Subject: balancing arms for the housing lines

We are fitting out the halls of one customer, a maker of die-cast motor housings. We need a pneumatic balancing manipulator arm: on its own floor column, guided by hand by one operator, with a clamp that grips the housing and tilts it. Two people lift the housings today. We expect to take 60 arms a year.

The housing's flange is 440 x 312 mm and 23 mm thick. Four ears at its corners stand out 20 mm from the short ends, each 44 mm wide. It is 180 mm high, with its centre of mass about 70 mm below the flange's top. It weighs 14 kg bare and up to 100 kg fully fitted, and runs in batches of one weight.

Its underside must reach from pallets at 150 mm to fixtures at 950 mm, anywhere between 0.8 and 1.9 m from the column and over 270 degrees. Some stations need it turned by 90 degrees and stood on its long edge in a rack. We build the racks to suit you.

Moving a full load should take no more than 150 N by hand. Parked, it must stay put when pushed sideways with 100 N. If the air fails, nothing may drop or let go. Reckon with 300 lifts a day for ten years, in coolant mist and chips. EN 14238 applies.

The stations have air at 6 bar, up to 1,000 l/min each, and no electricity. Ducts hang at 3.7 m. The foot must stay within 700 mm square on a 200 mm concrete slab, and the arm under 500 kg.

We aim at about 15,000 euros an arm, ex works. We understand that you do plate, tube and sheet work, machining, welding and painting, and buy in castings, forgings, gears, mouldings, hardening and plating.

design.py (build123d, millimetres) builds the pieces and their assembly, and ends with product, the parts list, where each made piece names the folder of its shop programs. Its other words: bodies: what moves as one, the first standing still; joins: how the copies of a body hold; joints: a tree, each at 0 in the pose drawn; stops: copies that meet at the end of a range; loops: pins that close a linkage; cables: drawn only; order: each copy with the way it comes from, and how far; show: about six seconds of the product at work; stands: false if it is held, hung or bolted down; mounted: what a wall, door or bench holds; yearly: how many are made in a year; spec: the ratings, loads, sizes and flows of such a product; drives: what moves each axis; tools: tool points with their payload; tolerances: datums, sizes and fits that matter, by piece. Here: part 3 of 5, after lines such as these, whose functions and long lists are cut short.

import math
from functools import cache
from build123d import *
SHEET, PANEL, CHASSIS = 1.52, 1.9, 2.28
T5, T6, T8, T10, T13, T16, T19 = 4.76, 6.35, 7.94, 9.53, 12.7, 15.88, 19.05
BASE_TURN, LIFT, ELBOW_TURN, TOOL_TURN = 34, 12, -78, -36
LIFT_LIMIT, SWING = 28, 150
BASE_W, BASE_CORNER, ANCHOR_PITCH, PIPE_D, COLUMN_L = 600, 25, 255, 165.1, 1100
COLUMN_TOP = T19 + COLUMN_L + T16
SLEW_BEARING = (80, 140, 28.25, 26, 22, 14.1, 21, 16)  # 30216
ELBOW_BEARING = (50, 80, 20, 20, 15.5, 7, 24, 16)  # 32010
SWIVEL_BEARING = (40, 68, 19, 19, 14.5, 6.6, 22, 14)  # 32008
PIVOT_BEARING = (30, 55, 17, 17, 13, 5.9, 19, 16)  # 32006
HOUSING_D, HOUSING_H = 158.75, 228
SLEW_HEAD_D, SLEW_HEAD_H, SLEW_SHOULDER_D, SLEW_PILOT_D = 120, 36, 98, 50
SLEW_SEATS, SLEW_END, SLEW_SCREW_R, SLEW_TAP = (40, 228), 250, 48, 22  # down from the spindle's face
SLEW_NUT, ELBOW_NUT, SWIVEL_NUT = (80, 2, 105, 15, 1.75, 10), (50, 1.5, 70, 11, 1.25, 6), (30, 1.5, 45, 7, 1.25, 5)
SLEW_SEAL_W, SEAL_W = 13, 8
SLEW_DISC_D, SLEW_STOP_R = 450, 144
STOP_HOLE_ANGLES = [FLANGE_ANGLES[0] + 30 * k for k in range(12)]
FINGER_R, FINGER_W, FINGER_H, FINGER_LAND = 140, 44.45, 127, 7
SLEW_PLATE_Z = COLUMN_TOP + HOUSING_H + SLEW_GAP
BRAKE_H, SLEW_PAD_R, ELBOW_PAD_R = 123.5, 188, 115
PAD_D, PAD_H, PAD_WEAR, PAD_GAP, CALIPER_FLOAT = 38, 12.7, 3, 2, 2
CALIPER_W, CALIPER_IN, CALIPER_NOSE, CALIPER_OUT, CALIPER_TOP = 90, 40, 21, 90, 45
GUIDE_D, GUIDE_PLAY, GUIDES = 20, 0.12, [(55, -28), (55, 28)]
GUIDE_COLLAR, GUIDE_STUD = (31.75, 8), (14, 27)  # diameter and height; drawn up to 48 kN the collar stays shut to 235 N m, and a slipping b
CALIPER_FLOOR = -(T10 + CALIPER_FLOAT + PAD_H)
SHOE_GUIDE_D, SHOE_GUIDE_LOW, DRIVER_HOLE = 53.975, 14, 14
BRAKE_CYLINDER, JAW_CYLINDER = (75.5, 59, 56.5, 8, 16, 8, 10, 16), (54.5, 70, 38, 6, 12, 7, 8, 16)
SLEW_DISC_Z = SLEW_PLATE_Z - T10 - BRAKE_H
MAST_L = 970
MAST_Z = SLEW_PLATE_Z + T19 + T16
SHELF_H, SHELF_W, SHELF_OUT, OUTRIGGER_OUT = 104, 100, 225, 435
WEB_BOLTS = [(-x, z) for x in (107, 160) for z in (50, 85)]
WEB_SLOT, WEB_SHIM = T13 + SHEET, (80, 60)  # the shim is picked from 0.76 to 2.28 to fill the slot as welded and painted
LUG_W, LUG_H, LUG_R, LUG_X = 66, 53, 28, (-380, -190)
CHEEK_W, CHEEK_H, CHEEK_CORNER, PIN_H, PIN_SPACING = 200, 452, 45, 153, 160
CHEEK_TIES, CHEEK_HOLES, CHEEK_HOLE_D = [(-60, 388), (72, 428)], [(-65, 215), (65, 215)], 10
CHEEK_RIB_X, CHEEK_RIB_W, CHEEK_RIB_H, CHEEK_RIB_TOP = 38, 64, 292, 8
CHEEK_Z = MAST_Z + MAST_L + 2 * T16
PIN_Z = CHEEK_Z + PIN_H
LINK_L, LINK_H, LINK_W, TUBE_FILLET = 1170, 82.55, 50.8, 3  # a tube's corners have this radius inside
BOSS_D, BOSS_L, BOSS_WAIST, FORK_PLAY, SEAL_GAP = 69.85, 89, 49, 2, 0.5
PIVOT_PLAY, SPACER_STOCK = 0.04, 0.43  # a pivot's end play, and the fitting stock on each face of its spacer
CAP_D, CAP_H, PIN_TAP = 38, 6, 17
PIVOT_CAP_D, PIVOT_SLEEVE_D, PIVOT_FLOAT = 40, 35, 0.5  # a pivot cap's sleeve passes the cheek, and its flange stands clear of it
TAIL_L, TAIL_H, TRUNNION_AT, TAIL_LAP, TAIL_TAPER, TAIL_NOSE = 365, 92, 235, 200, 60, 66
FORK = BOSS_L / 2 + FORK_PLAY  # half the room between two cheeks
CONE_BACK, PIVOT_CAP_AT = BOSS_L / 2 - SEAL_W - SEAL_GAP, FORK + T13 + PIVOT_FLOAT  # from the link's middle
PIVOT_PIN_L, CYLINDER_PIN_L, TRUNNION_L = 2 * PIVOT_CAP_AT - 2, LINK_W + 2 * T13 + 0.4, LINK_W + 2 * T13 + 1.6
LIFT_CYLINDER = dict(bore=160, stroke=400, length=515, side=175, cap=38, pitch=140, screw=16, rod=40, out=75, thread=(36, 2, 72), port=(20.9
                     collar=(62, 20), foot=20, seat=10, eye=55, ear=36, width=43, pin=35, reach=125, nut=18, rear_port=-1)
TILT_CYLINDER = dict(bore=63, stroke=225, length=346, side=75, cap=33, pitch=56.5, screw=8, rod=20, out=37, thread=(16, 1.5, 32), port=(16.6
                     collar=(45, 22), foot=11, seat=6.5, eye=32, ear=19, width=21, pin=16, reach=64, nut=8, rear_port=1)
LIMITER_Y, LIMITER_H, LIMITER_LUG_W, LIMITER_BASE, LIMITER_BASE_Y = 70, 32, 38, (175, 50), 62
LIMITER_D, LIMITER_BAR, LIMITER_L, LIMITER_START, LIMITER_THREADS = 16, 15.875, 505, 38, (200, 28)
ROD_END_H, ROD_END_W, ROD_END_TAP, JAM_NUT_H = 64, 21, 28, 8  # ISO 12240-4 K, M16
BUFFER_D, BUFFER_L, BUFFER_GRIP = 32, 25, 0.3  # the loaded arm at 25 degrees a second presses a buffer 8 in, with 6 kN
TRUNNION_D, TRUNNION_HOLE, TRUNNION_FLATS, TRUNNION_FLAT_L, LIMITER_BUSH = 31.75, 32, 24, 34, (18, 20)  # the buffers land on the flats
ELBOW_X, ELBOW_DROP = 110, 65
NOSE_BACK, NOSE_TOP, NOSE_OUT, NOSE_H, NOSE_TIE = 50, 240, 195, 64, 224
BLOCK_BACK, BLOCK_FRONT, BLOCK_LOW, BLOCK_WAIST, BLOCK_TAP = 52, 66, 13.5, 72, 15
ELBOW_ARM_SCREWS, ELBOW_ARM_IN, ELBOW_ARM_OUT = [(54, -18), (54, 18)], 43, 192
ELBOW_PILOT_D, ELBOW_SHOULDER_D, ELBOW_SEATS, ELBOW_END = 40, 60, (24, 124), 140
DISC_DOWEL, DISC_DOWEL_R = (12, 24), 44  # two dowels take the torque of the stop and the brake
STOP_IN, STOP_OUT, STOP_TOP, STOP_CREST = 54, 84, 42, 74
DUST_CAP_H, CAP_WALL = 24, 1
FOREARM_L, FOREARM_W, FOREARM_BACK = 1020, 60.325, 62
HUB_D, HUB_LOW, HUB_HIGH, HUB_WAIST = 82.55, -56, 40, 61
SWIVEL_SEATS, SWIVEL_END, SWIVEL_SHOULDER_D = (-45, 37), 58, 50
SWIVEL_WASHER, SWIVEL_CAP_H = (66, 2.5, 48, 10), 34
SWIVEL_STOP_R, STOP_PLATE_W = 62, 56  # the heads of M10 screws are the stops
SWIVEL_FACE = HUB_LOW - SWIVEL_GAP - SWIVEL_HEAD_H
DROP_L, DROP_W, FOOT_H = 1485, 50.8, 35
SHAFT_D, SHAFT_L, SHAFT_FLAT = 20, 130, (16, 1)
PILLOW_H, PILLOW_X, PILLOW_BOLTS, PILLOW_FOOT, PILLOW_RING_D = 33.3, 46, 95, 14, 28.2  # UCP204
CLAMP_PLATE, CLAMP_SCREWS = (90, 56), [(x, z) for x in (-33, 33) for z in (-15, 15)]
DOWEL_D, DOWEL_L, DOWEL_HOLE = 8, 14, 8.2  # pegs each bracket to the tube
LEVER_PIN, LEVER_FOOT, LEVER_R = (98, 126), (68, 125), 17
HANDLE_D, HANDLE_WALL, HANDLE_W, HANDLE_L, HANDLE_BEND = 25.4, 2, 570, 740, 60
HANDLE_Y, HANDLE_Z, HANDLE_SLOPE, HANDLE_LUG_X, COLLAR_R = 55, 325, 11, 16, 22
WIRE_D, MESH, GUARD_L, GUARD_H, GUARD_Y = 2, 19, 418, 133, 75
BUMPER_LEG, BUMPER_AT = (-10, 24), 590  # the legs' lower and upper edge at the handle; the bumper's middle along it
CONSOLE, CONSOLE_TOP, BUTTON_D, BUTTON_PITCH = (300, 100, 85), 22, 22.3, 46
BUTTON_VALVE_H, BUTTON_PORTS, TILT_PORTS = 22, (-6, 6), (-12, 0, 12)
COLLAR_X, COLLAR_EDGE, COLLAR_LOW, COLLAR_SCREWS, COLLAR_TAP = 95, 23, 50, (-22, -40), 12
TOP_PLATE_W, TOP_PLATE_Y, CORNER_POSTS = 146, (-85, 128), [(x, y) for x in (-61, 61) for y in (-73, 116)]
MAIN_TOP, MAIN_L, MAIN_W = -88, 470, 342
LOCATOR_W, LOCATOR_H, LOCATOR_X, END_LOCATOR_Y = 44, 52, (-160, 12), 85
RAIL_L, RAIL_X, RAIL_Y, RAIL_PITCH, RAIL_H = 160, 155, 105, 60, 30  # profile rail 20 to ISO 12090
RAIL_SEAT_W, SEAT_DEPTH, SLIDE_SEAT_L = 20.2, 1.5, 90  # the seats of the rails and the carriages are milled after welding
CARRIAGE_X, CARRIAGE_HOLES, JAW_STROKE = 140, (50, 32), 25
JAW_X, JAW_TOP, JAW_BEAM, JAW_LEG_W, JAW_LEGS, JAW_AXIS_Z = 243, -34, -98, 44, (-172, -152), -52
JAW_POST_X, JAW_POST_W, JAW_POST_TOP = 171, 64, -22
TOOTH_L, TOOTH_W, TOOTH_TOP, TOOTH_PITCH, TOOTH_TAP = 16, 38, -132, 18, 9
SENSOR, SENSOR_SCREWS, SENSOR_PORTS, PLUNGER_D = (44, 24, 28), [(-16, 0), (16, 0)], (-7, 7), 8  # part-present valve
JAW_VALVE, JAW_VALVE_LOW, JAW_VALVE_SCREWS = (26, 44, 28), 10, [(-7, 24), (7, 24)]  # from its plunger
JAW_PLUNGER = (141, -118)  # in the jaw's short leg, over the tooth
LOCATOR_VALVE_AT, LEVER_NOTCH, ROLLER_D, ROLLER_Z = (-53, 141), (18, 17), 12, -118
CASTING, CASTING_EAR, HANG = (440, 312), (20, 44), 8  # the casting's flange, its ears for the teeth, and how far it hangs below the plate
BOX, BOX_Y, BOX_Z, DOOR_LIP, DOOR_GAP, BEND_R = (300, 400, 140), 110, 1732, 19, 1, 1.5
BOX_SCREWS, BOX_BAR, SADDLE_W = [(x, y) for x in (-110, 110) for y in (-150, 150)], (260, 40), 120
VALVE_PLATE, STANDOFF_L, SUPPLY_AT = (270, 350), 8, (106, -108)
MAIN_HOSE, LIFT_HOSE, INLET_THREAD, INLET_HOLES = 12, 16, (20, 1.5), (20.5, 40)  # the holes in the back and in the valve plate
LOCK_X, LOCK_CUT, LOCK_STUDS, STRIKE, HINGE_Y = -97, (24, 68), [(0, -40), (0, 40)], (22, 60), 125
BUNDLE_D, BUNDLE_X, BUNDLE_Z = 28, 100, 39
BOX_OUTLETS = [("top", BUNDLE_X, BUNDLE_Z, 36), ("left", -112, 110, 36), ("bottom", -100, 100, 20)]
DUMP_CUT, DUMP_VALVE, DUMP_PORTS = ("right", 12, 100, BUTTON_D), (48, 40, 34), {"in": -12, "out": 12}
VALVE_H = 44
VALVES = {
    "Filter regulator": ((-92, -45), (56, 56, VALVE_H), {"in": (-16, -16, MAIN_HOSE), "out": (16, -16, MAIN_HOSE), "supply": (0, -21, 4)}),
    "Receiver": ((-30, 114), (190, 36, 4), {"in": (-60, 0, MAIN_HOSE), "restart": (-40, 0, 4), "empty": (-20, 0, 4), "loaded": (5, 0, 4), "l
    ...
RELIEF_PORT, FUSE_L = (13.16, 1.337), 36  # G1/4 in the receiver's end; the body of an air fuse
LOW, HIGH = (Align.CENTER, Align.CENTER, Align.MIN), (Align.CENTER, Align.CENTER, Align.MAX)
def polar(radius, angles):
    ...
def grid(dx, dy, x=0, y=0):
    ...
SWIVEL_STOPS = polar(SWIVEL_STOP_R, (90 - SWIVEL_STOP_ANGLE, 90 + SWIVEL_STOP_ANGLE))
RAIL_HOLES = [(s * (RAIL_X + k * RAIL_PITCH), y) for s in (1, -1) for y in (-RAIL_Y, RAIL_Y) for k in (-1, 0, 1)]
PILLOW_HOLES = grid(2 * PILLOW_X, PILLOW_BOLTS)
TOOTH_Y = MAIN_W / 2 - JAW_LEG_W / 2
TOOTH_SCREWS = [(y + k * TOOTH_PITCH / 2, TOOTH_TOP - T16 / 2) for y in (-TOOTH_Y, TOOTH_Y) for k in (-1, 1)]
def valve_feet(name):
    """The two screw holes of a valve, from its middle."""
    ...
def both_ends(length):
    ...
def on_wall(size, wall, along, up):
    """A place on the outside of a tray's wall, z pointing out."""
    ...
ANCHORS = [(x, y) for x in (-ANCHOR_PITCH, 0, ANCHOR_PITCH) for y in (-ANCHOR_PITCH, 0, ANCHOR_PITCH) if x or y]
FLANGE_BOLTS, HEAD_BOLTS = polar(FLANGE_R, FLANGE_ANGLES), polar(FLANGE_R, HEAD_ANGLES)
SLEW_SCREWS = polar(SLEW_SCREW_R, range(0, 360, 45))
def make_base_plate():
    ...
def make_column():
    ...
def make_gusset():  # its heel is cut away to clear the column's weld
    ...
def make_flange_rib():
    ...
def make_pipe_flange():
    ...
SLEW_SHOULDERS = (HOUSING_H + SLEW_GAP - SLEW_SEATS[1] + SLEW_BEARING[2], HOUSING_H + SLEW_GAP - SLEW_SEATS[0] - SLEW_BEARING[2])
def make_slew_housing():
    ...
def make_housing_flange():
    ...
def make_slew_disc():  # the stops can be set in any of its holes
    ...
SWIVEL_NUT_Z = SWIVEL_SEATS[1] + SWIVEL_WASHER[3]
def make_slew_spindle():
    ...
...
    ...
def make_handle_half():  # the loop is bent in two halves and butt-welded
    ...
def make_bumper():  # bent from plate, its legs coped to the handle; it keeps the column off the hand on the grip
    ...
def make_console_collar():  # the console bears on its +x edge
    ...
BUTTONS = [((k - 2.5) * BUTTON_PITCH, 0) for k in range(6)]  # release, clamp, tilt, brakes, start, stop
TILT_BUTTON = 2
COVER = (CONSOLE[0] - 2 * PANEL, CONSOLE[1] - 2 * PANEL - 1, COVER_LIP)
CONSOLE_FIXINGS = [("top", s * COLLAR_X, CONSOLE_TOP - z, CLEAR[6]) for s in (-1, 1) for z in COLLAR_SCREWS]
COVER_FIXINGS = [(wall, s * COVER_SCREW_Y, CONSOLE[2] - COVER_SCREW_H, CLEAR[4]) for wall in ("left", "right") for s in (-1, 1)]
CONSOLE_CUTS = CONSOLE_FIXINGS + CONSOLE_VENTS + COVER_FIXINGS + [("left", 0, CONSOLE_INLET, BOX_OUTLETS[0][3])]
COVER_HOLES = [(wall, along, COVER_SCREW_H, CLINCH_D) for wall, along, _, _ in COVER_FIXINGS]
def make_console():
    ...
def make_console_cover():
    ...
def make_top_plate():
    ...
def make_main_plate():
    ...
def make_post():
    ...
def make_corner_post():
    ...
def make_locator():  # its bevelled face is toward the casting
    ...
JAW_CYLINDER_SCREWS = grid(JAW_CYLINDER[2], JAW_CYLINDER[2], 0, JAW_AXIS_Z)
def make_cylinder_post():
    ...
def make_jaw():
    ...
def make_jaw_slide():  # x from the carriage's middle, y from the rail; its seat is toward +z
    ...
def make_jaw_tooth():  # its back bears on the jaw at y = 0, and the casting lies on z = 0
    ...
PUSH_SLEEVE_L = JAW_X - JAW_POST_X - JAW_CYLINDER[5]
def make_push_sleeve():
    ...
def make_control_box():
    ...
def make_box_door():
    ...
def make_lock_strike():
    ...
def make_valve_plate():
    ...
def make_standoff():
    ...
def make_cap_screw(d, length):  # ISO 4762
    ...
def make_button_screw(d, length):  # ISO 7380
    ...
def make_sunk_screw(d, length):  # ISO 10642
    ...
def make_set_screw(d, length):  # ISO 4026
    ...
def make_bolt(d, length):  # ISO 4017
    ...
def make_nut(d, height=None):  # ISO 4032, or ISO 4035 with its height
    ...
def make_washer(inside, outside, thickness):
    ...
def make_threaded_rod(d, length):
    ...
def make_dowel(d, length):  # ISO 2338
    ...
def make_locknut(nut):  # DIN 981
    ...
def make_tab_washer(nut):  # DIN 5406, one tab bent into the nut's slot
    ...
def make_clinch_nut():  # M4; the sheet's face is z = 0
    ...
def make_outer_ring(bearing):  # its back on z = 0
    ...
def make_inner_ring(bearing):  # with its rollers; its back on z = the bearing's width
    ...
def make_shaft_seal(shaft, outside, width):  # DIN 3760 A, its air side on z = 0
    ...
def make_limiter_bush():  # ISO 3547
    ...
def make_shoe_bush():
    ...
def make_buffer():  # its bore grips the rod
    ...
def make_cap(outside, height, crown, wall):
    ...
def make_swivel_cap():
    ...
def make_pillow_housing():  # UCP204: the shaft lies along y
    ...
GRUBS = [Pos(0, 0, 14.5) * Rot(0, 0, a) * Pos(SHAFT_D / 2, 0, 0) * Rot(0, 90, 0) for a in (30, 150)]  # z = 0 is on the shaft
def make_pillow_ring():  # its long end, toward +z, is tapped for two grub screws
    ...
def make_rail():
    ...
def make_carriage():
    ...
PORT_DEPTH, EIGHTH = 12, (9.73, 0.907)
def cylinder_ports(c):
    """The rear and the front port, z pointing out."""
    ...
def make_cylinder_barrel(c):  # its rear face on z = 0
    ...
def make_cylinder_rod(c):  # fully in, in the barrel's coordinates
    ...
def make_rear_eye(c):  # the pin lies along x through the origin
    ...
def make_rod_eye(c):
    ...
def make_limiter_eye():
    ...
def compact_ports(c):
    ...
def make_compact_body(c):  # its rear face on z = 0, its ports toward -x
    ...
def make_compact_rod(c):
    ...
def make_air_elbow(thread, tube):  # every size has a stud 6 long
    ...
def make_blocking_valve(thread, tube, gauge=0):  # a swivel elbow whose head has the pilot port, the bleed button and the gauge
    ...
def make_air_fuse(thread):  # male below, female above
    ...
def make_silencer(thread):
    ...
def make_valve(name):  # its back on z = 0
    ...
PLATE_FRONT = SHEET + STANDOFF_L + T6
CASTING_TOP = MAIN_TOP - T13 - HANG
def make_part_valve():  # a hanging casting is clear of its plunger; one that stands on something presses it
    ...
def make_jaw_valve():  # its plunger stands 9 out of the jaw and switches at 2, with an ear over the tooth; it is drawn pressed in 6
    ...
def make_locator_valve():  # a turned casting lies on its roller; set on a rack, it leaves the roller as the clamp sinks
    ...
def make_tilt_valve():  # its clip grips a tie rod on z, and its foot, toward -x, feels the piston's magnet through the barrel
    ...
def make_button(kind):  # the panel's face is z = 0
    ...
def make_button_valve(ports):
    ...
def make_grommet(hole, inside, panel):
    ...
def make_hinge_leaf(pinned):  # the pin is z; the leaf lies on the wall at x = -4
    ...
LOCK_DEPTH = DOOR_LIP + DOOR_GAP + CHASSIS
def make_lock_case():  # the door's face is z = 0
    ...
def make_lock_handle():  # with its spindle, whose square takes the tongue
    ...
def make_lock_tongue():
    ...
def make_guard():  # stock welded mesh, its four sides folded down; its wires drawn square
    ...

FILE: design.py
def tie_spans(width, height, corner, bundle_at, grow):
    """The straight runs of a band drawn tight round the section's corners and the bundle."""
    discs = [(x, y, corner + grow) for x, y in set(grid(width - 2 * corner, height - 2 * corner))] + [(*bundle_at, BUNDLE_D / 2 + grow)]
    spans = []
    for ax, ay, ar in discs:
        for bx, by, br in discs:
            if (ax, ay) != (bx, by):
                normal = math.atan2(by - ay, bx - ax) - math.acos((ar - br) / math.hypot(bx - ax, by - ay))
                nx, ny = math.cos(normal), math.sin(normal)
                if all(x * nx + y * ny + r < ax * nx + ay * ny + ar + 0.001 for x, y, r in discs):
                    spans.append((normal % math.tau, (ax + ar * nx, ay + ar * ny), (bx + br * nx, by + br * ny)))
    return [span[1:] for span in sorted(spans)]


@cache
def make_casting():  # the workpiece, in the clamp's coordinates
    side, floor = CASTING[1] / 2, -288
    with BuildPart() as casting:
        with BuildSketch(Plane.XY.offset(TOOTH_TOP)):
            Rectangle(*CASTING)
            with GridLocations(1, CASTING[1] - CASTING_EAR[1], 1, 2):
                RectangleRounded(CASTING[0] + 2 * CASTING_EAR[0], CASTING_EAR[1], 6)
        extrude(amount=CASTING_TOP - TOOTH_TOP)
        with BuildSketch(Plane.XY.offset(floor)):
            with Locations((-8, 0)):
                RectangleRounded(410, 2 * side - 12, 14)
        extrude(amount=TOOTH_TOP - floor)
        with Locations((-88, -side + 4, floor)):  # the connector box on its front
            Box(300, 36, 114, align=LOW)
        with Locations((108, -side + 4, floor)):
            Box(70, 24, 100, align=LOW)
        with Locations((-195, -side - 14, -252), (-108, -side - 14, -252), (-5, -side - 14, -252)):
            Box(72, 40, 44, mode=Mode.SUBTRACT)
        with Locations(*[(x, -side - 14, z) for x in range(-215, 50, 42) for z in (-180, -283)]):
            Box(26, 8, 4, mode=Mode.SUBTRACT)
        with Locations(Location((116, 6 - side, -158), (90, 0, 0))):  # coolant port
            Cylinder(24, 20, align=LOW)
            Cylinder(10, 20, align=LOW, mode=Mode.SUBTRACT)
        with Locations(*[Location((x, -side - 8, z), (90, 0, 0)) for x, z in ((100, -228), (112, -262))]):
            Cylinder(9, 8)
        with Locations((197, -100, -238)):
            Box(30, 34, 46, mode=Mode.SUBTRACT)
        with Locations((197, 40, -190), (197, 95, -190)):
            Cylinder(16, 70)
        with Locations((-8, 0, floor)):  # hollow below
            Box(380, 2 * side - 90, 150, align=LOW, mode=Mode.SUBTRACT)
    return casting.part


# ================================================================ places
def point(frame, *xyz):
    return list((frame * Pos(*xyz)).position)


def way(frame, *xyz):
    return list(((frame * Pos(*xyz)).position - frame.position).normalized())


def upright(y, x=0, z=0):
    """A plate stood in the XZ plane, its back at y and its face toward -y."""
    return Location((x, y, z), (90, 0, 0))


def across(x, y=0, z=0):
    """A plate stood in the YZ plane, its back at x and its face toward +x."""
    return Plane.YZ.offset(x).location * Pos(y, z)


def pair(gap, thickness):
    """The backs of two upright plates with that gap between them."""
    return -gap / 2, gap / 2 + thickness


def toward(origin, target):
    """A frame in the XZ plane with z toward the target and x along y."""
    return Location(Plane(origin, x_dir=(0, 1, 0), z_dir=Vector(target) - Vector(origin)))


def tail_point(radius, angle):
    (x, z), = polar(-radius, [angle])
    return Vector(x, 0, PIN_Z + z)


WORLD, FLIP = Location(), Rot(180, 0, 0)
BASE = Rot(0, 0, BASE_TURN)
HOUSING, SLEW, MAST, CHEEKS = BASE * Pos(0, 0, COLUMN_TOP), Pos(0, 0, SLEW_PLATE_Z), Pos(0, 0, MAST_Z), Pos(0, 0, CHEEK_Z)
LOWER, UPPER = [Pos(0, 0, PIN_Z + z) * Rot(0, -LIFT, 0) for z in (0, PIN_SPACING)]
NOSE = Pos(*point(LOWER, LINK_L, 0, 0))
ELBOW = NOSE * Pos(ELBOW_X, 0, -ELBOW_DROP)
SPINDLE = ELBOW * Rot(0, 0, ELBOW_TURN)
FOREARM = SPINDLE * Pos(0, 0, ELBOW_FACE - T19 - FOREARM_W / 2)
HUB = FOREARM * Pos(FOREARM_L, 0, 0)
SWIVEL = HUB * Rot(0, 0, TOOL_TURN - ELBOW_TURN)
DROP_FLANGE = SWIVEL * Pos(0, 0, SWIVEL_FACE - T8 - T13)
TOOL = DROP_FLANGE * Pos(0, 0, -DROP_L - FOOT_H)
JAWS = [TOOL, TOOL * Rot(0, 0, 180)]
LOOP = TOOL * Pos(0, -HANDLE_Y, HANDLE_Z) * Rot(HANDLE_SLOPE, 0, 0)
DESK = LOOP * Pos(0, COLLAR_EDGE + CONSOLE[1] / 2 - HANDLE_L, CONSOLE_TOP)
PANEL_FRAME = DESK * FLIP  # the console's tray lies floor up
COVER_FRAME = DESK * Pos(0, 0, -CONSOLE[2])
CABINET = upright(-BOX_Y, 0, BOX_Z)
VALVE_FRAME = CABINET * Pos(0, 0, PLATE_FRONT)
DOOR_FACE = CABINET * Pos(0, 0, BOX[2] + DOOR_GAP + DOOR_LIP)
HINGES = [Pos(BOX[0] / 2 + 4, -BOX_Y - BOX[2] - DOOR_GAP / 2, BOX_Z + z) for z in (-HINGE_Y, HINGE_Y)]
BRAKES = [Pos(0, 0, SLEW_DISC_Z) * Rot(0, 0, 180) * Pos(SLEW_PAD_R, 0, 0), ELBOW * Pos(ELBOW_PAD_R, 0, 0)]
BRAKE_BODIES = [at * Pos(0, 0, CALIPER_TOP + T10 + BRAKE_CYLINDER[1]) * FLIP * Rot(0, 0, turn) for at, turn in zip(BRAKES, (90, -90))]
JAW_BODIES = [at * Pos(JAW_POST_X - JAW_CYLINDER[1], 0, JAW_AXIS_Z) * Rot(0, 90, 0) for at in JAWS]
PILLOWS = [at * Pos(PILLOW_X, 0, -PILLOW_H) * Rot(0, 0, 90) for at in JAWS]
TEETH = [at * Pos(JAW_X, y, TOOTH_TOP) * Rot(0, 0, 90) * FLIP for at in JAWS for y in (-TOOTH_Y, TOOTH_Y)]
RAIL_Z = MAIN_TOP - SEAT_DEPTH
CARRIAGES = [at * Pos(CARRIAGE_X, y, RAIL_Z) for at in JAWS for y in (-RAIL_Y, RAIL_Y)]
SLIDES = [at * Pos(0, 0, RAIL_H + T8 - SEAT_DEPTH) for at in CARRIAGES]  # on their backs
JAW_VALVES = [at * across(JAW_X + T10, *JAW_PLUNGER) for at in JAWS]
LOCATOR_VALVE = TOOL * Pos(*LOCATOR_VALVE_AT, MAIN_TOP)
PIVOTS = [at * upright(0, x) for at in (LOWER, UPPER) for x in (0, LINK_L)]
PIVOT_SIDES = [at * side for at in PIVOTS for side in (WORLD, FLIP)]

# the lift cylinder and its limiter rod
LIFT_FOOT = Vector(LUG_X[0], 0, MAST_Z + SHELF_H + T13 + LUG_H)
LIFT_EYE = toward(LIFT_FOOT, tail_point(TAIL_L, LIFT))
LIFT_BARREL = LIFT_EYE * Pos(0, 0, LIFT_CYLINDER["eye"])
LIMITER_BRACKET = LIFT_BARREL * Pos(0, 0, LIFT_CYLINDER["length"])
LIMITER_PIVOT = (0, -LIMITER_Y, LIFT_CYLINDER["eye"] + LIFT_CYLINDER["length"] + T16 + LIMITER_H)
LIMITER = toward(point(LIFT_EYE, *LIMITER_PIVOT), tail_point(TRUNNION_AT, LIFT))


def lift_stroke(angle):
    return (tail_point(TAIL_L, angle) - LIFT_FOOT).length - shut_length(LIFT_CYLINDER)


def limiter_reach(angle):
    """From the limiter rod's pivot to the trunnion."""
    return (tail_point(TRUNNION_AT, angle) - Vector(point(toward(LIFT_FOOT, tail_point(TAIL_L, angle)), *LIMITER_PIVOT))).length


LIFT_ROD = LIFT_BARREL * Pos(0, 0, lift_stroke(LIFT))
TRUNNION = LIMITER * Pos(0, 0, limiter_reach(LIFT)) * Rot(0, -90, 0)
LIMITER_STOPS = [LIMITER * Pos(0, 0, limiter_reach(s * LIFT_LIMIT) - s * TRUNNION_FLATS / 2) * side for s, side in ((1, FLIP), (-1, WORLD))]
CYLINDER_PINS = [upright(0, LIFT_FOOT.X, LIFT_FOOT.Z), LOWER * upright(0, -TAIL_L)]
EYE_BUSHES = [at * end * FLIP for at in CYLINDER_PINS for end in both_ends(LIFT_CYLINDER["width"])]

# the tilt cylinder
TILT_EYE = TOOL * Pos(0, LEVER_PIN[0], TILT_TOP) * Rot(0, 180, 0)
TILT_BARREL = TILT_EYE * Pos(0, 0, TILT_CYLINDER["eye"])
PISTON_AT = (TILT_CYLINDER["length"] - TILT_CYLINDER["stroke"]) / 2  # its middle, with the clamp level
TILT_VALVES = [TILT_BARREL * Pos(TILT_CYLINDER["pitch"] / 2, TILT_CYLINDER["pitch"] / 2, PISTON_AT + z) * Rot(0, 0, 45) for z in (0, TILT_CYLINDER["stroke"])]
TILT_PINS = [TOOL * across(-EYE_GAP / 2 - T8, LEVER_PIN[0], z) for z in (TILT_TOP, LEVER_PIN[1])]
LIMITER_PIN = LIMITER * across(-EYE_GAP / 2 - T8)
TUBE_CLAMPS = [TOOL * Pos(0, 0, HANDLE_Z) * upright(0), TOOL * Pos(0, 0, TILT_TOP) * Rot(0, 0, 180) * upright(0)]  # z toward the bracket

PIVOT_CAPS = [at * Pos(0, 0, PIVOT_CAP_AT + PIVOT_PLAY / 2) for at in PIVOT_SIDES]
CAPS = [at * end for at in CYLINDER_PINS for end in both_ends(CYLINDER_PIN_L)] + [TRUNNION * end for end in both_ends(TRUNNION_L)]
TIES = [CHEEKS * upright(0, x, z) for x, z in CHEEK_TIES] + [NOSE * upright(0, 0, NOSE_TIE)]
MAST_BOLTS = FLANGE_BOLTS[:3] + FLANGE_BOLTS[5:]  # the other two hold the brake arm as well
FLANGE_SETS = [(HOUSING * Pos(0, 0, -T16), FLANGE_BOLTS, 2 * T16), (SLEW, MAST_BOLTS, T19 + T16), (CHEEKS * Pos(0, 0, -2 * T16), HEAD_BOLTS, 2 * T16)]
FLANGE_SEATS = [(at * Pos(x, y), grip) for at, bolts, grip in FLANGE_SETS for x, y in bolts]
ARM_SEATS = [(SLEW * Pos(x, y, -T10), T10 + T19 + T16) for x, y in FLANGE_BOLTS[3:5]]
SLEW_STOP_ANGLES = STOP_HOLE_ANGLES[5:7]
SWIVEL_STOP_SEATS = [HUB * Pos(SWIVEL_STOP_R, 0, HUB_LOW) * FLIP] + [SWIVEL * Pos(x, y, SWIVEL_FACE) for x, y in SWIVEL_STOPS]
SLEW_STOPS = [BASE * Pos(x, y, SLEW_DISC_Z) for x, y in polar(SLEW_STOP_R, SLEW_STOP_ANGLES)]
GRUB_SEATS = [at * across(PILLOW_X) * seat for at in JAWS for seat in GRUBS]
LOCK = DOOR_FACE * Pos(LOCK_X, 0)

LIFT_PORT = LIFT_BARREL * cylinder_ports(LIFT_CYLINDER)[1]
LIFT_ELBOW = LIFT_PORT * Pos(0, 0, 2 * FUSE_L)
TILT_ELBOWS = [TILT_BARREL * at for at in cylinder_ports(TILT_CYLINDER)]
BRAKE_ELBOWS = [at * compact_ports(BRAKE_CYLINDER)[0] * Rot(0, 0, turn) for at, turn in zip(BRAKE_BODIES, (-90, 90))]
JAW_ELBOWS = [at * port * Rot(0, 0, turn) for at, turn in zip(JAW_BODIES, (90, -90)) for port in compact_ports(JAW_CYLINDER)]
INLET = CABINET * Pos(*SUPPLY_AT) * FLIP
DUMP_KNOB = CABINET * on_wall(BOX, *DUMP_CUT[:3])
DUMP = DUMP_KNOB * Pos(0, 0, -SHEET)
OUTLETS = [CABINET * on_wall(BOX, *cut[:3]) for cut in BOX_OUTLETS]
CONSOLE_OUTLET = PANEL_FRAME * on_wall(CONSOLE, *CONSOLE_CUTS[-1][:3])

# where the bundle is tied, in each tube's section
MAST_BUNDLE, = polar((PIPE_D + BUNDLE_D) / 2, [-46])
LINK_BUNDLE, FOREARM_BUNDLE, DROP_BUNDLE = ((LINK_W + BUNDLE_D) / 2, 10), ((FOREARM_W + BUNDLE_D) / 2, 5), (-12, (DROP_W + BUNDLE_D) / 2)
HANDLE_BUNDLE, = polar((HANDLE_D + BUNDLE_D) / 2, [205])
MAST_TIES, LINK_TIES, FOREARM_TIES, DROP_TIES, HANDLE_TIES = (2150, 2220), (480, 940), (480, 660), (1300, 860), (190, 380)
TOOL_TIE = 190  # holds the clamp's tubes to the drop tube above their loops

if __name__ == "__main__":
    assembly = Compound(children=[
        # column
        BASE * make_base_plate(),  # Base plate-1
        BASE * Pos(0, 0, T19) * make_column(),  # Column-1
        *[BASE * Rot(0, 0, a) * upright(T10 / 2, PIPE_D / 2, T19) * make_gusset() for a in range(45, 360, 90)],  # Gusset
        *[at * make_pipe_flange() for at in (HOUSING * Pos(0, 0, -T16), MAST * Pos(0, 0, -T16))],  # Pipe flange
        *[HOUSING * Pos(0, 0, -T16) * Rot(0, 0, a) * FLIP * upright(T8 / 2, PIPE_D / 2) * make_flange_rib() for a in range(0, 360, 90)],  # Flange rib
        *[MAST * Rot(0, 0, a) * upright(T8 / 2, PIPE_D / 2) * make_flange_rib() for a in (0, 90, 270)],  # Flange rib
        *[MAST * Pos(0, 0, MAST_L) * Rot(0, 0, a) * FLIP * upright(T8 / 2, PIPE_D / 2) * make_flange_rib() for a in range(0, 360, 90)],  # Flange rib
        *[BASE * Pos(x, y, 55) * make_threaded_rod(16, 55) for x, y in ANCHORS],  # Anchor stud
        *[BASE * Pos(x, y, T19) * make_washer(17, 30, 3) for x, y in ANCHORS],  # Anchor washer
        *[BASE * Pos(x, y, T19 + 3) * make_nut(16) for x, y in ANCHORS],  # Anchor nut
        # slew unit
        HOUSING * make_slew_housing(),  # Slew housing-1
        HOUSING * make_housing_flange(),  # Housing flange-1
        BASE * Pos(0, 0, SLEW_DISC_Z - T10) * make_slew_disc(),  # Slew disc-1
        *[at * make_cap_screw(16, 30) for at in SLEW_STOPS],  # Slew stop screw
        *[at * Pos(0, 0, -T10) * FLIP * make_nut(16) for at in SLEW_STOPS],  # Slew stop nut

        *[HOUSING * Pos(0, 0, z) * side * make_outer_ring(SLEW_BEARING) for z, side in zip(SLEW_SHOULDERS, (FLIP, WORLD))],  # Slew bearing outer ring
        *[HOUSING * Pos(0, 0, z) * side * make_inner_ring(SLEW_BEARING) for z, side in zip(SLEW_SHOULDERS, (FLIP, WORLD))],  # Slew bearing inner ring
        HOUSING * Pos(0, 0, HOUSING_H - 1) * FLIP * make_shaft_seal(SLEW_HEAD_D, SLEW_BEARING[1], SLEW_SEAL_W),  # Slew seal-1
        SLEW * make_slew_spindle(),  # Slew spindle-1
        SLEW * Pos(0, 0, -SLEW_SEATS[1]) * FLIP * make_tab_washer(SLEW_NUT),  # Slew tab washer-1
        SLEW * Pos(0, 0, -SLEW_SEATS[1] - SLEW_NUT[4]) * FLIP * make_locknut(SLEW_NUT),  # Slew locknut-1
        SLEW * make_slew_plate(),  # Slew plate-1
        SLEW * Pos(FINGER_R, 0) * make_stop_finger(),  # Stop finger-1
        *[SLEW * Pos(x, y, T19) * make_cap_screw(12, 35) for x, y in SLEW_SCREWS],  # Spindle screw
        *[at * FLIP * make_bolt(14, 50) for at, _ in FLANGE_SEATS],  # Flange bolt
        *[at * FLIP * make_bolt(14, 60) for at, _ in ARM_SEATS],  # Brake arm bolt
        *[at * Pos(0, 0, grip) * make_nut(14) for at, grip in FLANGE_SEATS + ARM_SEATS],  # Flange nut
        # brakes: slew, then elbow
        SLEW * Rot(0, 0, 180) * Pos(0, 0, -T10) * make_slew_brake_arm(),  # Slew brake arm-1
        ELBOW * Pos(0, 0, BRAKE_H) * make_elbow_brake_arm(),  # Elbow brake arm-1
        *[ELBOW * Pos(x, y, BRAKE_H + T10) * make_cap_screw(10, 20) for x, y in ELBOW_ARM_SCREWS],  # Brake arm screw
        *[at * Pos(x, y, BRAKE_H) * make_guide_pin() for at in BRAKES for x, y in GUIDES],  # Guide pin
        *[at * Pos(x, y, BRAKE_H - GUIDE_L) * FLIP * make_washer(8.4, 24, 2) for at in BRAKES for x, y in GUIDES],  # Guide washer
        *[at * Pos(x, y, BRAKE_H - GUIDE_L - 2) * FLIP * make_button_screw(8, 16) for at in BRAKES for x, y in GUIDES],  # Guide end screw
        *[at * Pos(x, y, BRAKE_H + T10) * make_nut(GUIDE_STUD[0]) for at in BRAKES for x, y in GUIDES],  # Guide nut
        *[at * Pos(0, 0, CALIPER_TOP) * make_caliper_top() for at in BRAKES],  # Caliper top
        *[at * Pos(0, 0, CALIPER_FLOOR - T10) * make_caliper_anvil() for at in BRAKES],  # Caliper anvil
        *[at * Pos(0, 0, SHOE_GUIDE_LOW) * make_shoe_guide() for at in BRAKES],  # Shoe guide
        *[at * Pos(0, 0, SHOE_GUIDE_LOW) * make_shoe_bush() for at in BRAKES],  # Shoe bush
        *[at * Pos(CALIPER_OUT - T10, 0, (CALIPER_TOP + CALIPER_FLOOR) / 2) * Rot(0, 90, 0) * make_caliper_back() for at in BRAKES],  # Caliper back
        *[at * Pos(0, 0, z) * side * make_brake_pad() for at in BRAKES for z, side in ((CALIPER_FLOOR + PAD_H, WORLD), (PAD_GAP, FLIP))],  # Brake pad
        *[at * Pos(0, 0, CALIPER_FLOOR + PAD_H - PAD_WEAR) * make_sunk_screw(10, 20) for at in BRAKES],  # Anvil pad screw
        *[at * Pos(0, 0, PAD_GAP + PAD_WEAR) * FLIP * make_sunk_screw(10, 55) for at in BRAKES],  # Shoe pad screw
        *[at * Pos(0, 0, PAD_GAP + PAD_H) * make_brake_shoe() for at in BRAKES],  # Brake shoe
        *[at * make_compact_body(BRAKE_CYLINDER) for at in BRAKE_BODIES],  # Brake cylinder body
        *[at * make_compact_rod(BRAKE_CYLINDER) for at in BRAKE_BODIES],  # Brake cylinder rod
        *[at * Pos(x, y, CALIPER_TOP) * FLIP * make_cap_screw(8, 25) for at in BRAKES for x, y in BRAKE_SCREWS],  # Brake cylinder screw
        *[at * make_air_elbow(EIGHTH[0], 6) for at in BRAKE_ELBOWS + JAW_ELBOWS],  # Small air elbow
        # mast, bracket and head
        MAST * make_mast(),  # Mast-1
        *[CHEEKS * Pos(0, 0, -k * T16) * make_head_flange() for k in (2, 1)],  # Head flange
        MAST * Pos(0, 0, SHELF_H) * Rot(0, 0, 180) * make_shelf(),  # Shelf-1
        *[MAST * upright(y) * make_shelf_web() for y in pair(WEB_SLOT, T10)],  # Shelf web
        MAST * upright(T13 - WEB_SLOT / 2) * make_outrigger_web(),  # Outrigger web-1
        MAST * upright(WEB_SLOT / 2, *SHIM_AT) * make_web_shim(),  # Web shim-1
        MAST * Pos(-(OUTRIGGER_OUT + SHELF_OUT + 4) / 2, 0, SHELF_H) * make_outrigger_shelf(),  # Outrigger shelf-1
        *[MAST * upright(y, x, SHELF_H + T13) * make_cylinder_lug() for x in LUG_X for y in pair(LINK_W, T13)],  # Cylinder lug
        *[MAST * upright(-WEB_SLOT / 2 - T10, x, z) * make_bolt(10, 45) for x, z in WEB_BOLTS],  # Outrigger bolt
        *[MAST * upright(WEB_SLOT / 2 + T10, x, z) * FLIP * make_nut(10) for x, z in WEB_BOLTS],  # Outrigger nut
        *[CHEEKS * upright(y) * make_mast_cheek() for y in pair(2 * FORK, T13)],  # Mast cheek
        *[CHEEKS * Rot(0, 0, a) * across(x - T8 / 2, FORK + T13) * make_cheek_rib() for a in (0, 180) for x in (-CHEEK_RIB_X, CHEEK_RIB_X)],  # Cheek rib
        *[at * make_cheek_tie() for at in TIES],  # Cheek tie
        *[at * end * make_button_screw(8, 25) for at in TIES for end in both_ends(2 * (FORK + T13))],  # Tie screw
        # parallelogram
        *[at * make_link_tube() for at in (LOWER, UPPER)],  # Link tube
        *[at * make_link_boss() for at in PIVOTS],  # Link boss
        *[LOWER * upright(y) * make_tail_plate() for y in pair(LINK_W, T13)],  # Tail plate
        *[at * Pos(0, 0, BOSS_SHOULDER) * make_outer_ring(PIVOT_BEARING) for at in PIVOT_SIDES],  # Pivot bearing outer ring
        *[at * Pos(0, 0, SPACER_END) * make_inner_ring(PIVOT_BEARING) for at in PIVOT_SIDES],  # Pivot bearing inner ring
        *[at * make_pivot_spacer() for at in PIVOTS],  # Pivot spacer
        *[at * Pos(0, 0, BOSS_L / 2) * FLIP * make_shaft_seal(PIVOT_SLEEVE_D, PIVOT_BEARING[1], SEAL_W) for at in PIVOT_SIDES],  # Pivot seal
        *[at * make_pivot_pin() for at in PIVOTS],  # Pivot pin
        *[at * make_pivot_cap() for at in PIVOT_CAPS],  # Pivot cap
        *[at * Pos(0, 0, CAP_H) * make_button_screw(8, 20) for at in PIVOT_CAPS],  # Pivot screw
        *[at * make_cylinder_pin() for at in CYLINDER_PINS],  # Cylinder pin
        TRUNNION * make_trunnion(),  # Trunnion-1
        TRUNNION * across(-LIMITER_BUSH[1] / 2) * make_limiter_bush(),  # Limiter bush-1
        *[at * make_pin_cap() for at in CAPS],  # Pin cap
        *[at * Pos(0, 0, CAP_H) * make_button_screw(8, 20) for at in CAPS],  # Cap screw
        # lift cylinder and limiter
        LIFT_BARREL * make_cylinder_barrel(LIFT_CYLINDER),  # Lift cylinder barrel-1
        LIFT_ROD * make_cylinder_rod(LIFT_CYLINDER),  # Lift cylinder rod-1
        LIFT_EYE * make_rear_eye(LIFT_CYLINDER),  # Lift rear eye-1
        *[LIFT_BARREL * Pos(x, y, -LIFT_CYLINDER["seat"]) * FLIP * make_cap_screw(16, 35) for x, y in grid(LIFT_CYLINDER["pitch"], LIFT_CYLINDER["pitch"])],  # Lift eye screw
        LIFT_ROD * Pos(0, 0, LIFT_CYLINDER["length"] + LIFT_CYLINDER["out"]) * make_nut(36, LIFT_CYLINDER["nut"]),  # Lift rod nut-1
        LIFT_ROD * Pos(0, 0, shut_length(LIFT_CYLINDER) - LIFT_CYLINDER["eye"]) * make_rod_eye(LIFT_CYLINDER),  # Lift rod eye-1
        *[at * make_eye_bush() for at in EYE_BUSHES],  # Eye bush
        LIFT_PORT * make_air_fuse(LIFT_CYLINDER["port"][0]),  # Hose-burst valve-1
        LIFT_PORT * Pos(0, 0, FUSE_L) * make_air_fuse(LIFT_CYLINDER["port"][0]),  # Rise fuse-1
        LIFT_ELBOW * make_blocking_valve(LIFT_CYLINDER["port"][0], LIFT_HOSE, gauge=26),  # Blocking valve-1
        LIFT_BARREL * cylinder_ports(LIFT_CYLINDER)[0] * make_silencer(LIFT_CYLINDER["port"][0]),  # Silencer-1
        LIMITER_BRACKET * Pos(0, -LIMITER_BASE_Y, 0) * make_limiter_base(),  # Limiter base-1
        *[LIMITER_BRACKET * across(x, -LIMITER_Y, T16) * make_limiter_lug() for x in (-EYE_GAP / 2 - T8, EYE_GAP / 2)],  # Limiter lug
        *[LIMITER_BRACKET * Pos(x, y, T16) * make_cap_screw(16, 35) for x, y in grid(LIFT_CYLINDER["pitch"], LIFT_CYLINDER["pitch"]) if y < 0],  # Limiter screw
        LIMITER_PIN * make_eye_pin(),  # Limiter pin-1
        LIMITER * FLIP * make_limiter_eye(),  # Limiter rod end-1
        LIMITER * Pos(0, 0, LIMITER_START) * make_limiter_rod(),  # Limiter rod-1
        *[at * make_buffer() for at in LIMITER_STOPS],  # Limiter buffer
        *[at * Pos(0, 0, BUFFER_L + k * JAM_NUT_H) * make_nut(LIMITER_D, JAM_NUT_H) for at in LIMITER_STOPS for k in (0, 1)],  # Limiter nut
        LIMITER * Pos(0, 0, ROD_END_H) * make_nut(LIMITER_D, JAM_NUT_H),  # Limiter nut
        # elbow
        *[NOSE * upright(y) * make_elbow_cheek() for y in pair(2 * FORK, T13)],  # Elbow cheek
        ELBOW * make_elbow_block(),  # Elbow block-1
        ELBOW * upright(T16 / 2) * make_elbow_stop(),  # Elbow stop-1
        ELBOW * Pos((STOP_IN + STOP_OUT) / 2, 0, STOP_LOW) * make_elbow_buffer(),  # Elbow buffer-1
        *[ELBOW * Pos(0, 0, z) * side * make_outer_ring(ELBOW_BEARING) for z, side in zip(ELBOW_SHOULDERS, (FLIP, WORLD))],  # Elbow bearing outer ring
        *[ELBOW * Pos(0, 0, z) * side * make_inner_ring(ELBOW_BEARING) for z, side in zip(ELBOW_SHOULDERS, (FLIP, WORLD))],  # Elbow bearing inner ring
        ELBOW * Pos(0, 0, BLOCK_LOW + 1) * make_shaft_seal(ELBOW_SHOULDER_D, ELBOW_BEARING[1], SEAL_W),  # Elbow seal-1
        ELBOW * Pos(0, 0, ELBOW_SHOULDERS[1] + ELBOW_BEARING[4]) * make_cap(ELBOW_BEARING[1] + 0.05, DUST_CAP_H, 3, CAP_WALL),  # Dust cap-1
        SPINDLE * make_elbow_spindle(),  # Elbow spindle-1
        SPINDLE * Pos(0, 0, ELBOW_SEATS[1]) * make_tab_washer(ELBOW_NUT),  # Elbow tab washer-1
        SPINDLE * Pos(0, 0, ELBOW_SEATS[1] + ELBOW_NUT[4]) * make_locknut(ELBOW_NUT),  # Elbow locknut-1
        SPINDLE * Pos(0, 0, -T10) * make_elbow_disc(),  # Elbow disc-1
        *[SPINDLE * Pos(x, y) * make_sunk_screw(8, 25) for x, y in DISC_SCREWS],  # Disc screw
        *[SPINDLE * Pos(x, y, -DISC_DOWEL[1]) * make_dowel(*DISC_DOWEL) for x, y in DISC_DOWELS],  # Disc dowel
        SPINDLE * Rot(0, 0, 180) * make_elbow_dog(),  # Elbow dog-1
        # forearm and swivel
        SPINDLE * Pos(0, 0, ELBOW_FACE - T19) * make_forearm_flange(),  # Forearm flange-1
        *[SPINDLE * Pos(x, y, ELBOW_FACE - T19) * FLIP * make_cap_screw(10, 35) for x, y in ELBOW_BOLTS],  # Forearm screw
        FOREARM * make_forearm_tube(),  # Forearm tube-1
        FOREARM * across(-FOREARM_BACK - T5) * make_forearm_cap(),  # Forearm cap-1
        HUB * make_swivel_hub(),  # Swivel hub-1
        *[HUB * Rot(0, 0, 180) * Pos(0, 0, z) * make_hub_doubler() for z in (-FOREARM_W / 2 - T5, FOREARM_W / 2)],  # Hub doubler
        HUB * Pos(0, 0, HUB_LOW) * make_swivel_stop_plate(),  # Swivel stop plate-1
        *[at * make_cap_screw(10, 20) for at in SWIVEL_STOP_SEATS],  # Swivel stop screw
        *[at * Pos(0, 0, -T8) * FLIP * Rot(0, 0, turn) * make_nut(10) for at, turn in zip(SWIVEL_STOP_SEATS, (30, 0, 0))],  # Swivel stop nut
        *[HUB * Pos(0, 0, z) * side * make_outer_ring(SWIVEL_BEARING) for z, side in zip(HUB_SHOULDERS, (FLIP, WORLD))],  # Swivel bearing outer ring
        *[HUB * Pos(0, 0, z) * side * make_inner_ring(SWIVEL_BEARING) for z, side in zip(HUB_SHOULDERS, (FLIP, WORLD))],  # Swivel bearing inner ring
        HUB * Pos(0, 0, HUB_LOW + 1) * make_shaft_seal(SWIVEL_SHOULDER_D, SWIVEL_BEARING[1], SEAL_W),  # Swivel seal-1
        SWIVEL * make_swivel_spindle(),  # Swivel spindle-1
        SWIVEL * Pos(0, 0, SWIVEL_SEATS[1]) * make_swivel_washer(),  # Swivel washer-1
        SWIVEL * Pos(0, 0, SWIVEL_NUT_Z) * make_tab_washer(SWIVEL_NUT),  # Swivel tab washer-1
        SWIVEL * Pos(0, 0, SWIVEL_NUT_Z + SWIVEL_NUT[4]) * make_locknut(SWIVEL_NUT),  # Swivel locknut-1
        SWIVEL * Pos(0, 0, SWIVEL_SEATS[1] + SWIVEL_WASHER[1]) * make_swivel_cap(),  # Swivel cap-1
        SWIVEL * Pos(0, 0, SWIVEL_FACE - T8) * make_swivel_disc(),  # Swivel disc-1
        # drop tube and tilt
        DROP_FLANGE * make_drop_flange(),  # Drop flange-1
        *[DROP_FLANGE * Pos(x, y) * FLIP * make_cap_screw(8, 30) for x, y in SWIVEL_BOLTS],  # Drop flange screw
        DROP_FLANGE * Rot(0, 90, 0) * make_drop_tube(),  # Drop tube-1
        TOOL * across(0) * make_tube_foot(),  # Tube foot-1
        TOOL * across(0) * make_tilt_shaft(),  # Tilt shaft-1
        TOOL * upright(SHAFT_D / 2 - SHAFT_FLAT[1] + 16) * FLIP * make_set_screw(8, 16),  # Shaft set screw-1
        *[at * Pos(0, 0, DROP_W / 2) * make_bracket_plate() for at in TUBE_CLAMPS],  # Bracket plate
        *[at * Pos(0, 0, DROP_W / 2 + T10 - DOWEL_L) * make_dowel(DOWEL_D, DOWEL_L) for at in TUBE_CLAMPS],  # Bracket dowel
        *[at * Pos(0, 0, -DROP_W / 2 - T10) * make_clamp_plate() for at in TUBE_CLAMPS],  # Clamp plate
        *[at * Pos(x, y, -DROP_W / 2 - T10) * FLIP * make_cap_screw(8, 70) for at in TUBE_CLAMPS for x, y in CLAMP_SCREWS],  # Clamp screw
        *[TUBE_CLAMPS[1] * across(x, 0, DROP_W / 2 + T10) * make_tilt_lug() for x in (-EYE_GAP / 2 - T8, EYE_GAP / 2)],  # Tilt lug
        TILT_BARREL * make_cylinder_barrel(TILT_CYLINDER),  # Tilt cylinder barrel-1
        TILT_BARREL * make_cylinder_rod(TILT_CYLINDER),  # Tilt cylinder rod-1
        TILT_EYE * make_rear_eye(TILT_CYLINDER),  # Tilt rear eye-1
        *[TILT_BARREL * Pos(x, y, -TILT_CYLINDER["seat"]) * FLIP * make_cap_screw(8, 20) for x, y in grid(TILT_CYLINDER["pitch"], TILT_CYLINDER["pitch"])],  # Tilt eye screw
        TILT_BARREL * Pos(0, 0, TILT_CYLINDER["length"] + TILT_CYLINDER["out"]) * make_nut(16, TILT_CYLINDER["nut"]),  # Tilt rod nut-1
        TILT_EYE * Pos(0, 0, shut_length(TILT_CYLINDER)) * make_rod_eye(TILT_CYLINDER),  # Tilt rod eye-1
        *[at * make_blocking_valve(TILT_CYLINDER["port"][0], 6) for at in TILT_ELBOWS],  # Tilt speed regulator
        *[at * make_tilt_valve() for at in TILT_VALVES],  # Tilt valve
        *[at * make_eye_pin() for at in TILT_PINS],  # Tilt pin
        *[at * Pos(0, 0, EYE_PIN_L) * make_washer(6.4, 18, 1.6) for at in [*TILT_PINS, LIMITER_PIN]],  # Pin washer
        *[at * Pos(0, 0, EYE_PIN_L + 1.6) * make_button_screw(6, 12) for at in [*TILT_PINS, LIMITER_PIN]],  # Pin screw
        # handle, guard and console
        *[TUBE_CLAMPS[0] * across(x, 0, DROP_W / 2 + T10) * make_handle_lug() for x in (-HANDLE_LUG_X - T8, HANDLE_LUG_X)],  # Handle lug
        *[LOOP * Rot(0, a, 0) * make_handle_half() for a in (0, 180)],  # Handle half
        *[LOOP * Pos(s * HANDLE_W / 2, -BUMPER_AT, 0) * Rot(0, 0, a) * make_bumper() for s, a in ((1, 0), (-1, 180))],  # Bumper
        LOOP * Pos(0, -GUARD_Y - GUARD_L / 2, HANDLE_D / 2) * make_guard(),  # Guard-1
        *[LOOP * across(x - T13 / 2, -HANDLE_L) * make_console_collar() for x in (-COLLAR_X, COLLAR_X)],  # Console collar
        PANEL_FRAME * make_console(),  # Console-1
        *[PANEL_FRAME * on_wall(CONSOLE, *cut[:3]) * FLIP * Pos(0, 0, PANEL) * make_button_screw(6, 12) for cut in CONSOLE_FIXINGS],  # Console screw
        COVER_FRAME * make_console_cover(),  # Console cover-1
        *[COVER_FRAME * on_wall(COVER, *cut[:3]) * FLIP * Pos(0, 0, PANEL) * make_clinch_nut() for cut in COVER_HOLES],  # Cover nut
        *[PANEL_FRAME * on_wall(CONSOLE, *cut[:3]) * make_button_screw(4, 8) for cut in COVER_FIXINGS],  # Cover screw
        *[DESK * Pos(*BUTTONS[k]) * make_button("push") for k in (0, 1, 4)],  # Push button
        DESK * Pos(*BUTTONS[TILT_BUTTON]) * make_button("selector"),  # Tilt selector-1
        DESK * Pos(*BUTTONS[3]) * make_button("selector"),  # Selector-1
        DESK * Pos(*BUTTONS[5]) * make_button("stop"),  # Stop button-1
        *[DESK * Pos(x, y, -PANEL) * make_button_valve(BUTTON_PORTS) for k, (x, y) in enumerate(BUTTONS) if k != TILT_BUTTON],  # Button valve
        DESK * Pos(*BUTTONS[TILT_BUTTON], -PANEL) * make_button_valve(TILT_PORTS),  # Tilt selector valve-1
        CONSOLE_OUTLET * make_grommet(BOX_OUTLETS[0][3], BUNDLE_D + 1, PANEL),  # Console grommet-1
        # clamp
        *[at * make_pillow_housing() for at in PILLOWS],  # Pillow block housing
        *[at * across(PILLOW_X) * make_pillow_ring() for at in JAWS],  # Pillow block inner ring
        *[at * Pos(0, 0, 5) * make_set_screw(6, 5) for at in GRUB_SEATS],  # Grub screw
        TOOL * Pos(0, 0, -PILLOW_H - T8) * make_top_plate(),  # Top plate-1
        *[TOOL * across(x, LEVER_PIN[0], -PILLOW_H) * make_tilt_lever() for x in (-EYE_GAP / 2 - T8, EYE_GAP / 2)],  # Tilt lever
        TOOL * Pos(0, 0, MAIN_TOP - T13) * make_main_plate(),  # Main plate-1
        *[TOOL * Pos(x, y, MAIN_TOP) * make_post() for x, y in PILLOW_HOLES],  # Post
        *[TOOL * Pos(x, y, PILLOW_FOOT - PILLOW_H) * make_washer(10.5, 25, 4) for x, y in PILLOW_HOLES],  # Pillow washer
        *[TOOL * Pos(x, y, PILLOW_FOOT - PILLOW_H + 4) * make_cap_screw(10, 85) for x, y in PILLOW_HOLES],  # Pillow screw
        *[TOOL * Pos(x, y, MAIN_TOP) * make_corner_post() for x, y in CORNER_POSTS],  # Corner post
        *[TOOL * Pos(x, y, -PILLOW_H) * make_cap_screw(8, 65) for x, y in CORNER_POSTS],  # Post screw
        *[at * upright(MAIN_W / 2, -x, MAIN_TOP - T13) * make_locator() for at in JAWS for x in LOCATOR_X],  # Locator
        *[at * across(-MAIN_L / 2, END_LOCATOR_Y, MAIN_TOP - T13) * make_locator() for at in JAWS],  # Locator
        *[at * across(JAW_POST_X) * make_cylinder_post() for at in JAWS],  # Cylinder post
        *[at * Pos(RAIL_X, y, RAIL_Z) * make_rail() for at in JAWS for y in (-RAIL_Y, RAIL_Y)],  # Rail
        *[TOOL * Pos(x, y, RAIL_Z + 9) * make_cap_screw(5, 16) for x, y in RAIL_HOLES],  # Rail screw
        *[at * make_carriage() for at in CARRIAGES],  # Carriage
        *[at * FLIP * make_jaw_slide() for at in SLIDES],  # Jaw slide
        *[at * Pos(x, y) * make_cap_screw(5, 12) for at in SLIDES for x, y in grid(*CARRIAGE_HOLES)],  # Slide screw
        *[at * across(JAW_X) * make_jaw() for at in JAWS],  # Jaw
        *[at * make_jaw_tooth() for at in TEETH],  # Jaw tooth
        *[at * across(JAW_X + T10, y, z) * make_sunk_screw(6, 16) for at in JAWS for y, z in TOOTH_SCREWS],  # Tooth screw

        *[at * make_compact_body(JAW_CYLINDER) for at in JAW_BODIES],  # Jaw cylinder body
        *[at * make_compact_rod(JAW_CYLINDER) for at in JAW_BODIES],  # Jaw cylinder rod
        *[at * across(JAW_POST_X + T10, y, z) * make_cap_screw(6, 20) for at in JAWS for y, z in JAW_CYLINDER_SCREWS],  # Jaw cylinder screw
        *[at * across(JAW_X - PUSH_SLEEVE_L, 0, JAW_AXIS_Z) * make_push_sleeve() for at in JAWS],  # Push sleeve
        *[at * across(JAW_X + T10, 0, JAW_AXIS_Z) * make_cap_screw(8, 85) for at in JAWS],  # Push screw
        TOOL * Pos(0, 0, MAIN_TOP) * make_part_valve(),  # Part-present valve-1
        *[TOOL * Pos(x, y, MAIN_TOP + SENSOR[2]) * make_cap_screw(5, 35) for x, y in SENSOR_SCREWS],  # Sensor screw
        *[at * make_jaw_valve() for at in JAW_VALVES],  # Jaw valve
        *[at * Pos(x, y, JAW_VALVE[2]) * make_cap_screw(5, 35) for at in JAW_VALVES for x, y in JAW_VALVE_SCREWS],  # Sensor screw
        LOCATOR_VALVE * make_locator_valve(),  # Locator valve-1
        *[LOCATOR_VALVE * Pos(x, y, SENSOR[2]) * make_cap_screw(5, 35) for x, y in SENSOR_SCREWS],  # Sensor screw
        TOOL * make_casting(),  # Casting-1
        # control box
        *[Pos(0, 0, BOX_Z + y - T8 / 2) * Rot(0, 0, -90) * make_box_saddle() for x, y in BOX_SCREWS if x > 0],  # Box saddle
        *[CABINET * Pos(0, y, -T8) * make_box_bar() for x, y in BOX_SCREWS if x > 0],  # Box bar
        CABINET * make_control_box(),  # Control box-1
        CABINET * Pos(SHEET + STRIKE[0] / 2 - BOX[0] / 2, 0, BOX[2] - CHASSIS) * make_lock_strike(),  # Lock strike-1
        DOOR_FACE * FLIP * make_box_door(),  # Box door-1
        *[at * make_hinge_leaf(True) for at in HINGES],  # Hinge box leaf
        *[at * make_hinge_leaf(False) for at in HINGES],  # Hinge door leaf
        LOCK * make_lock_case(),  # Lock case-1
        LOCK * make_lock_handle(),  # Lock handle-1
        *[LOCK * Pos(x, y, -SHEET) * FLIP * make_nut(4) for x, y in LOCK_STUDS],  # Lock nut
        LOCK * Pos(0, 0, -LOCK_DEPTH) * make_lock_tongue(),  # Lock tongue-1
        LOCK * Pos(0, 0, -LOCK_DEPTH - 3) * FLIP * make_washer(4.3, 12, 1),  # Tongue washer-1
        LOCK * Pos(0, 0, -LOCK_DEPTH - 4) * FLIP * make_button_screw(4, 8),  # Tongue screw-1
        *[CABINET * Pos(x, y, SHEET) * make_standoff() for x, y in BOX_SCREWS],  # Standoff
        VALVE_FRAME * Pos(0, 0, -T6) * make_valve_plate(),  # Valve plate-1
        *[VALVE_FRAME * Pos(x, y) * make_button_screw(8, 25) for x, y in BOX_SCREWS],  # Box screw
        VALVE_FRAME * Pos(*VALVES["Filter regulator"][0]) * make_valve("Filter regulator"),  # Filter regulator-1
        VALVE_FRAME * Pos(*VALVES["Receiver"][0]) * make_valve("Receiver"),  # Receiver-1
        *[VALVE_FRAME * Pos(*VALVES[name][0]) * make_valve("Empty regulator") for name in ("Empty regulator", "Loaded regulator")],  # Balance regulator
        VALVE_FRAME * Pos(*VALVES["Selector valve"][0]) * make_valve("Selector valve"),  # Selector valve-1
        VALVE_FRAME * Pos(*VALVES["Main regulator"][0]) * make_valve("Main regulator"),  # Main regulator-1
        VALVE_FRAME * Pos(*VALVES["Lowering valve"][0]) * make_valve("Lowering valve"),  # Lowering valve-1
        VALVE_FRAME * Pos(*VALVES["Release valve"][0]) * make_valve("Release valve"),  # Release valve-1
        VALVE_FRAME * Pos(*VALVES["Restart valve"][0]) * make_valve("Restart valve"),  # Restart valve-1
        VALVE_FRAME * Pos(*VALVES["Valve island"][0]) * make_valve("Valve island"),  # Valve island-1
        *[VALVE_FRAME * Pos(*VALVES[name][0], VALVE_H) * Pos(x, y) * make_cap_screw(5, 50) for name in VALVES if name != "Receiver" for x, y in valve_feet(name)],  # Valve screw
        *[VALVE_FRAME * Pos(*VALVES["Receiver"][0], VALVES["Receiver"][1][2]) * Pos(x, y) * make_cap_screw(5, 10) for x, y in valve_feet("Receiver")],  # Receiver screw
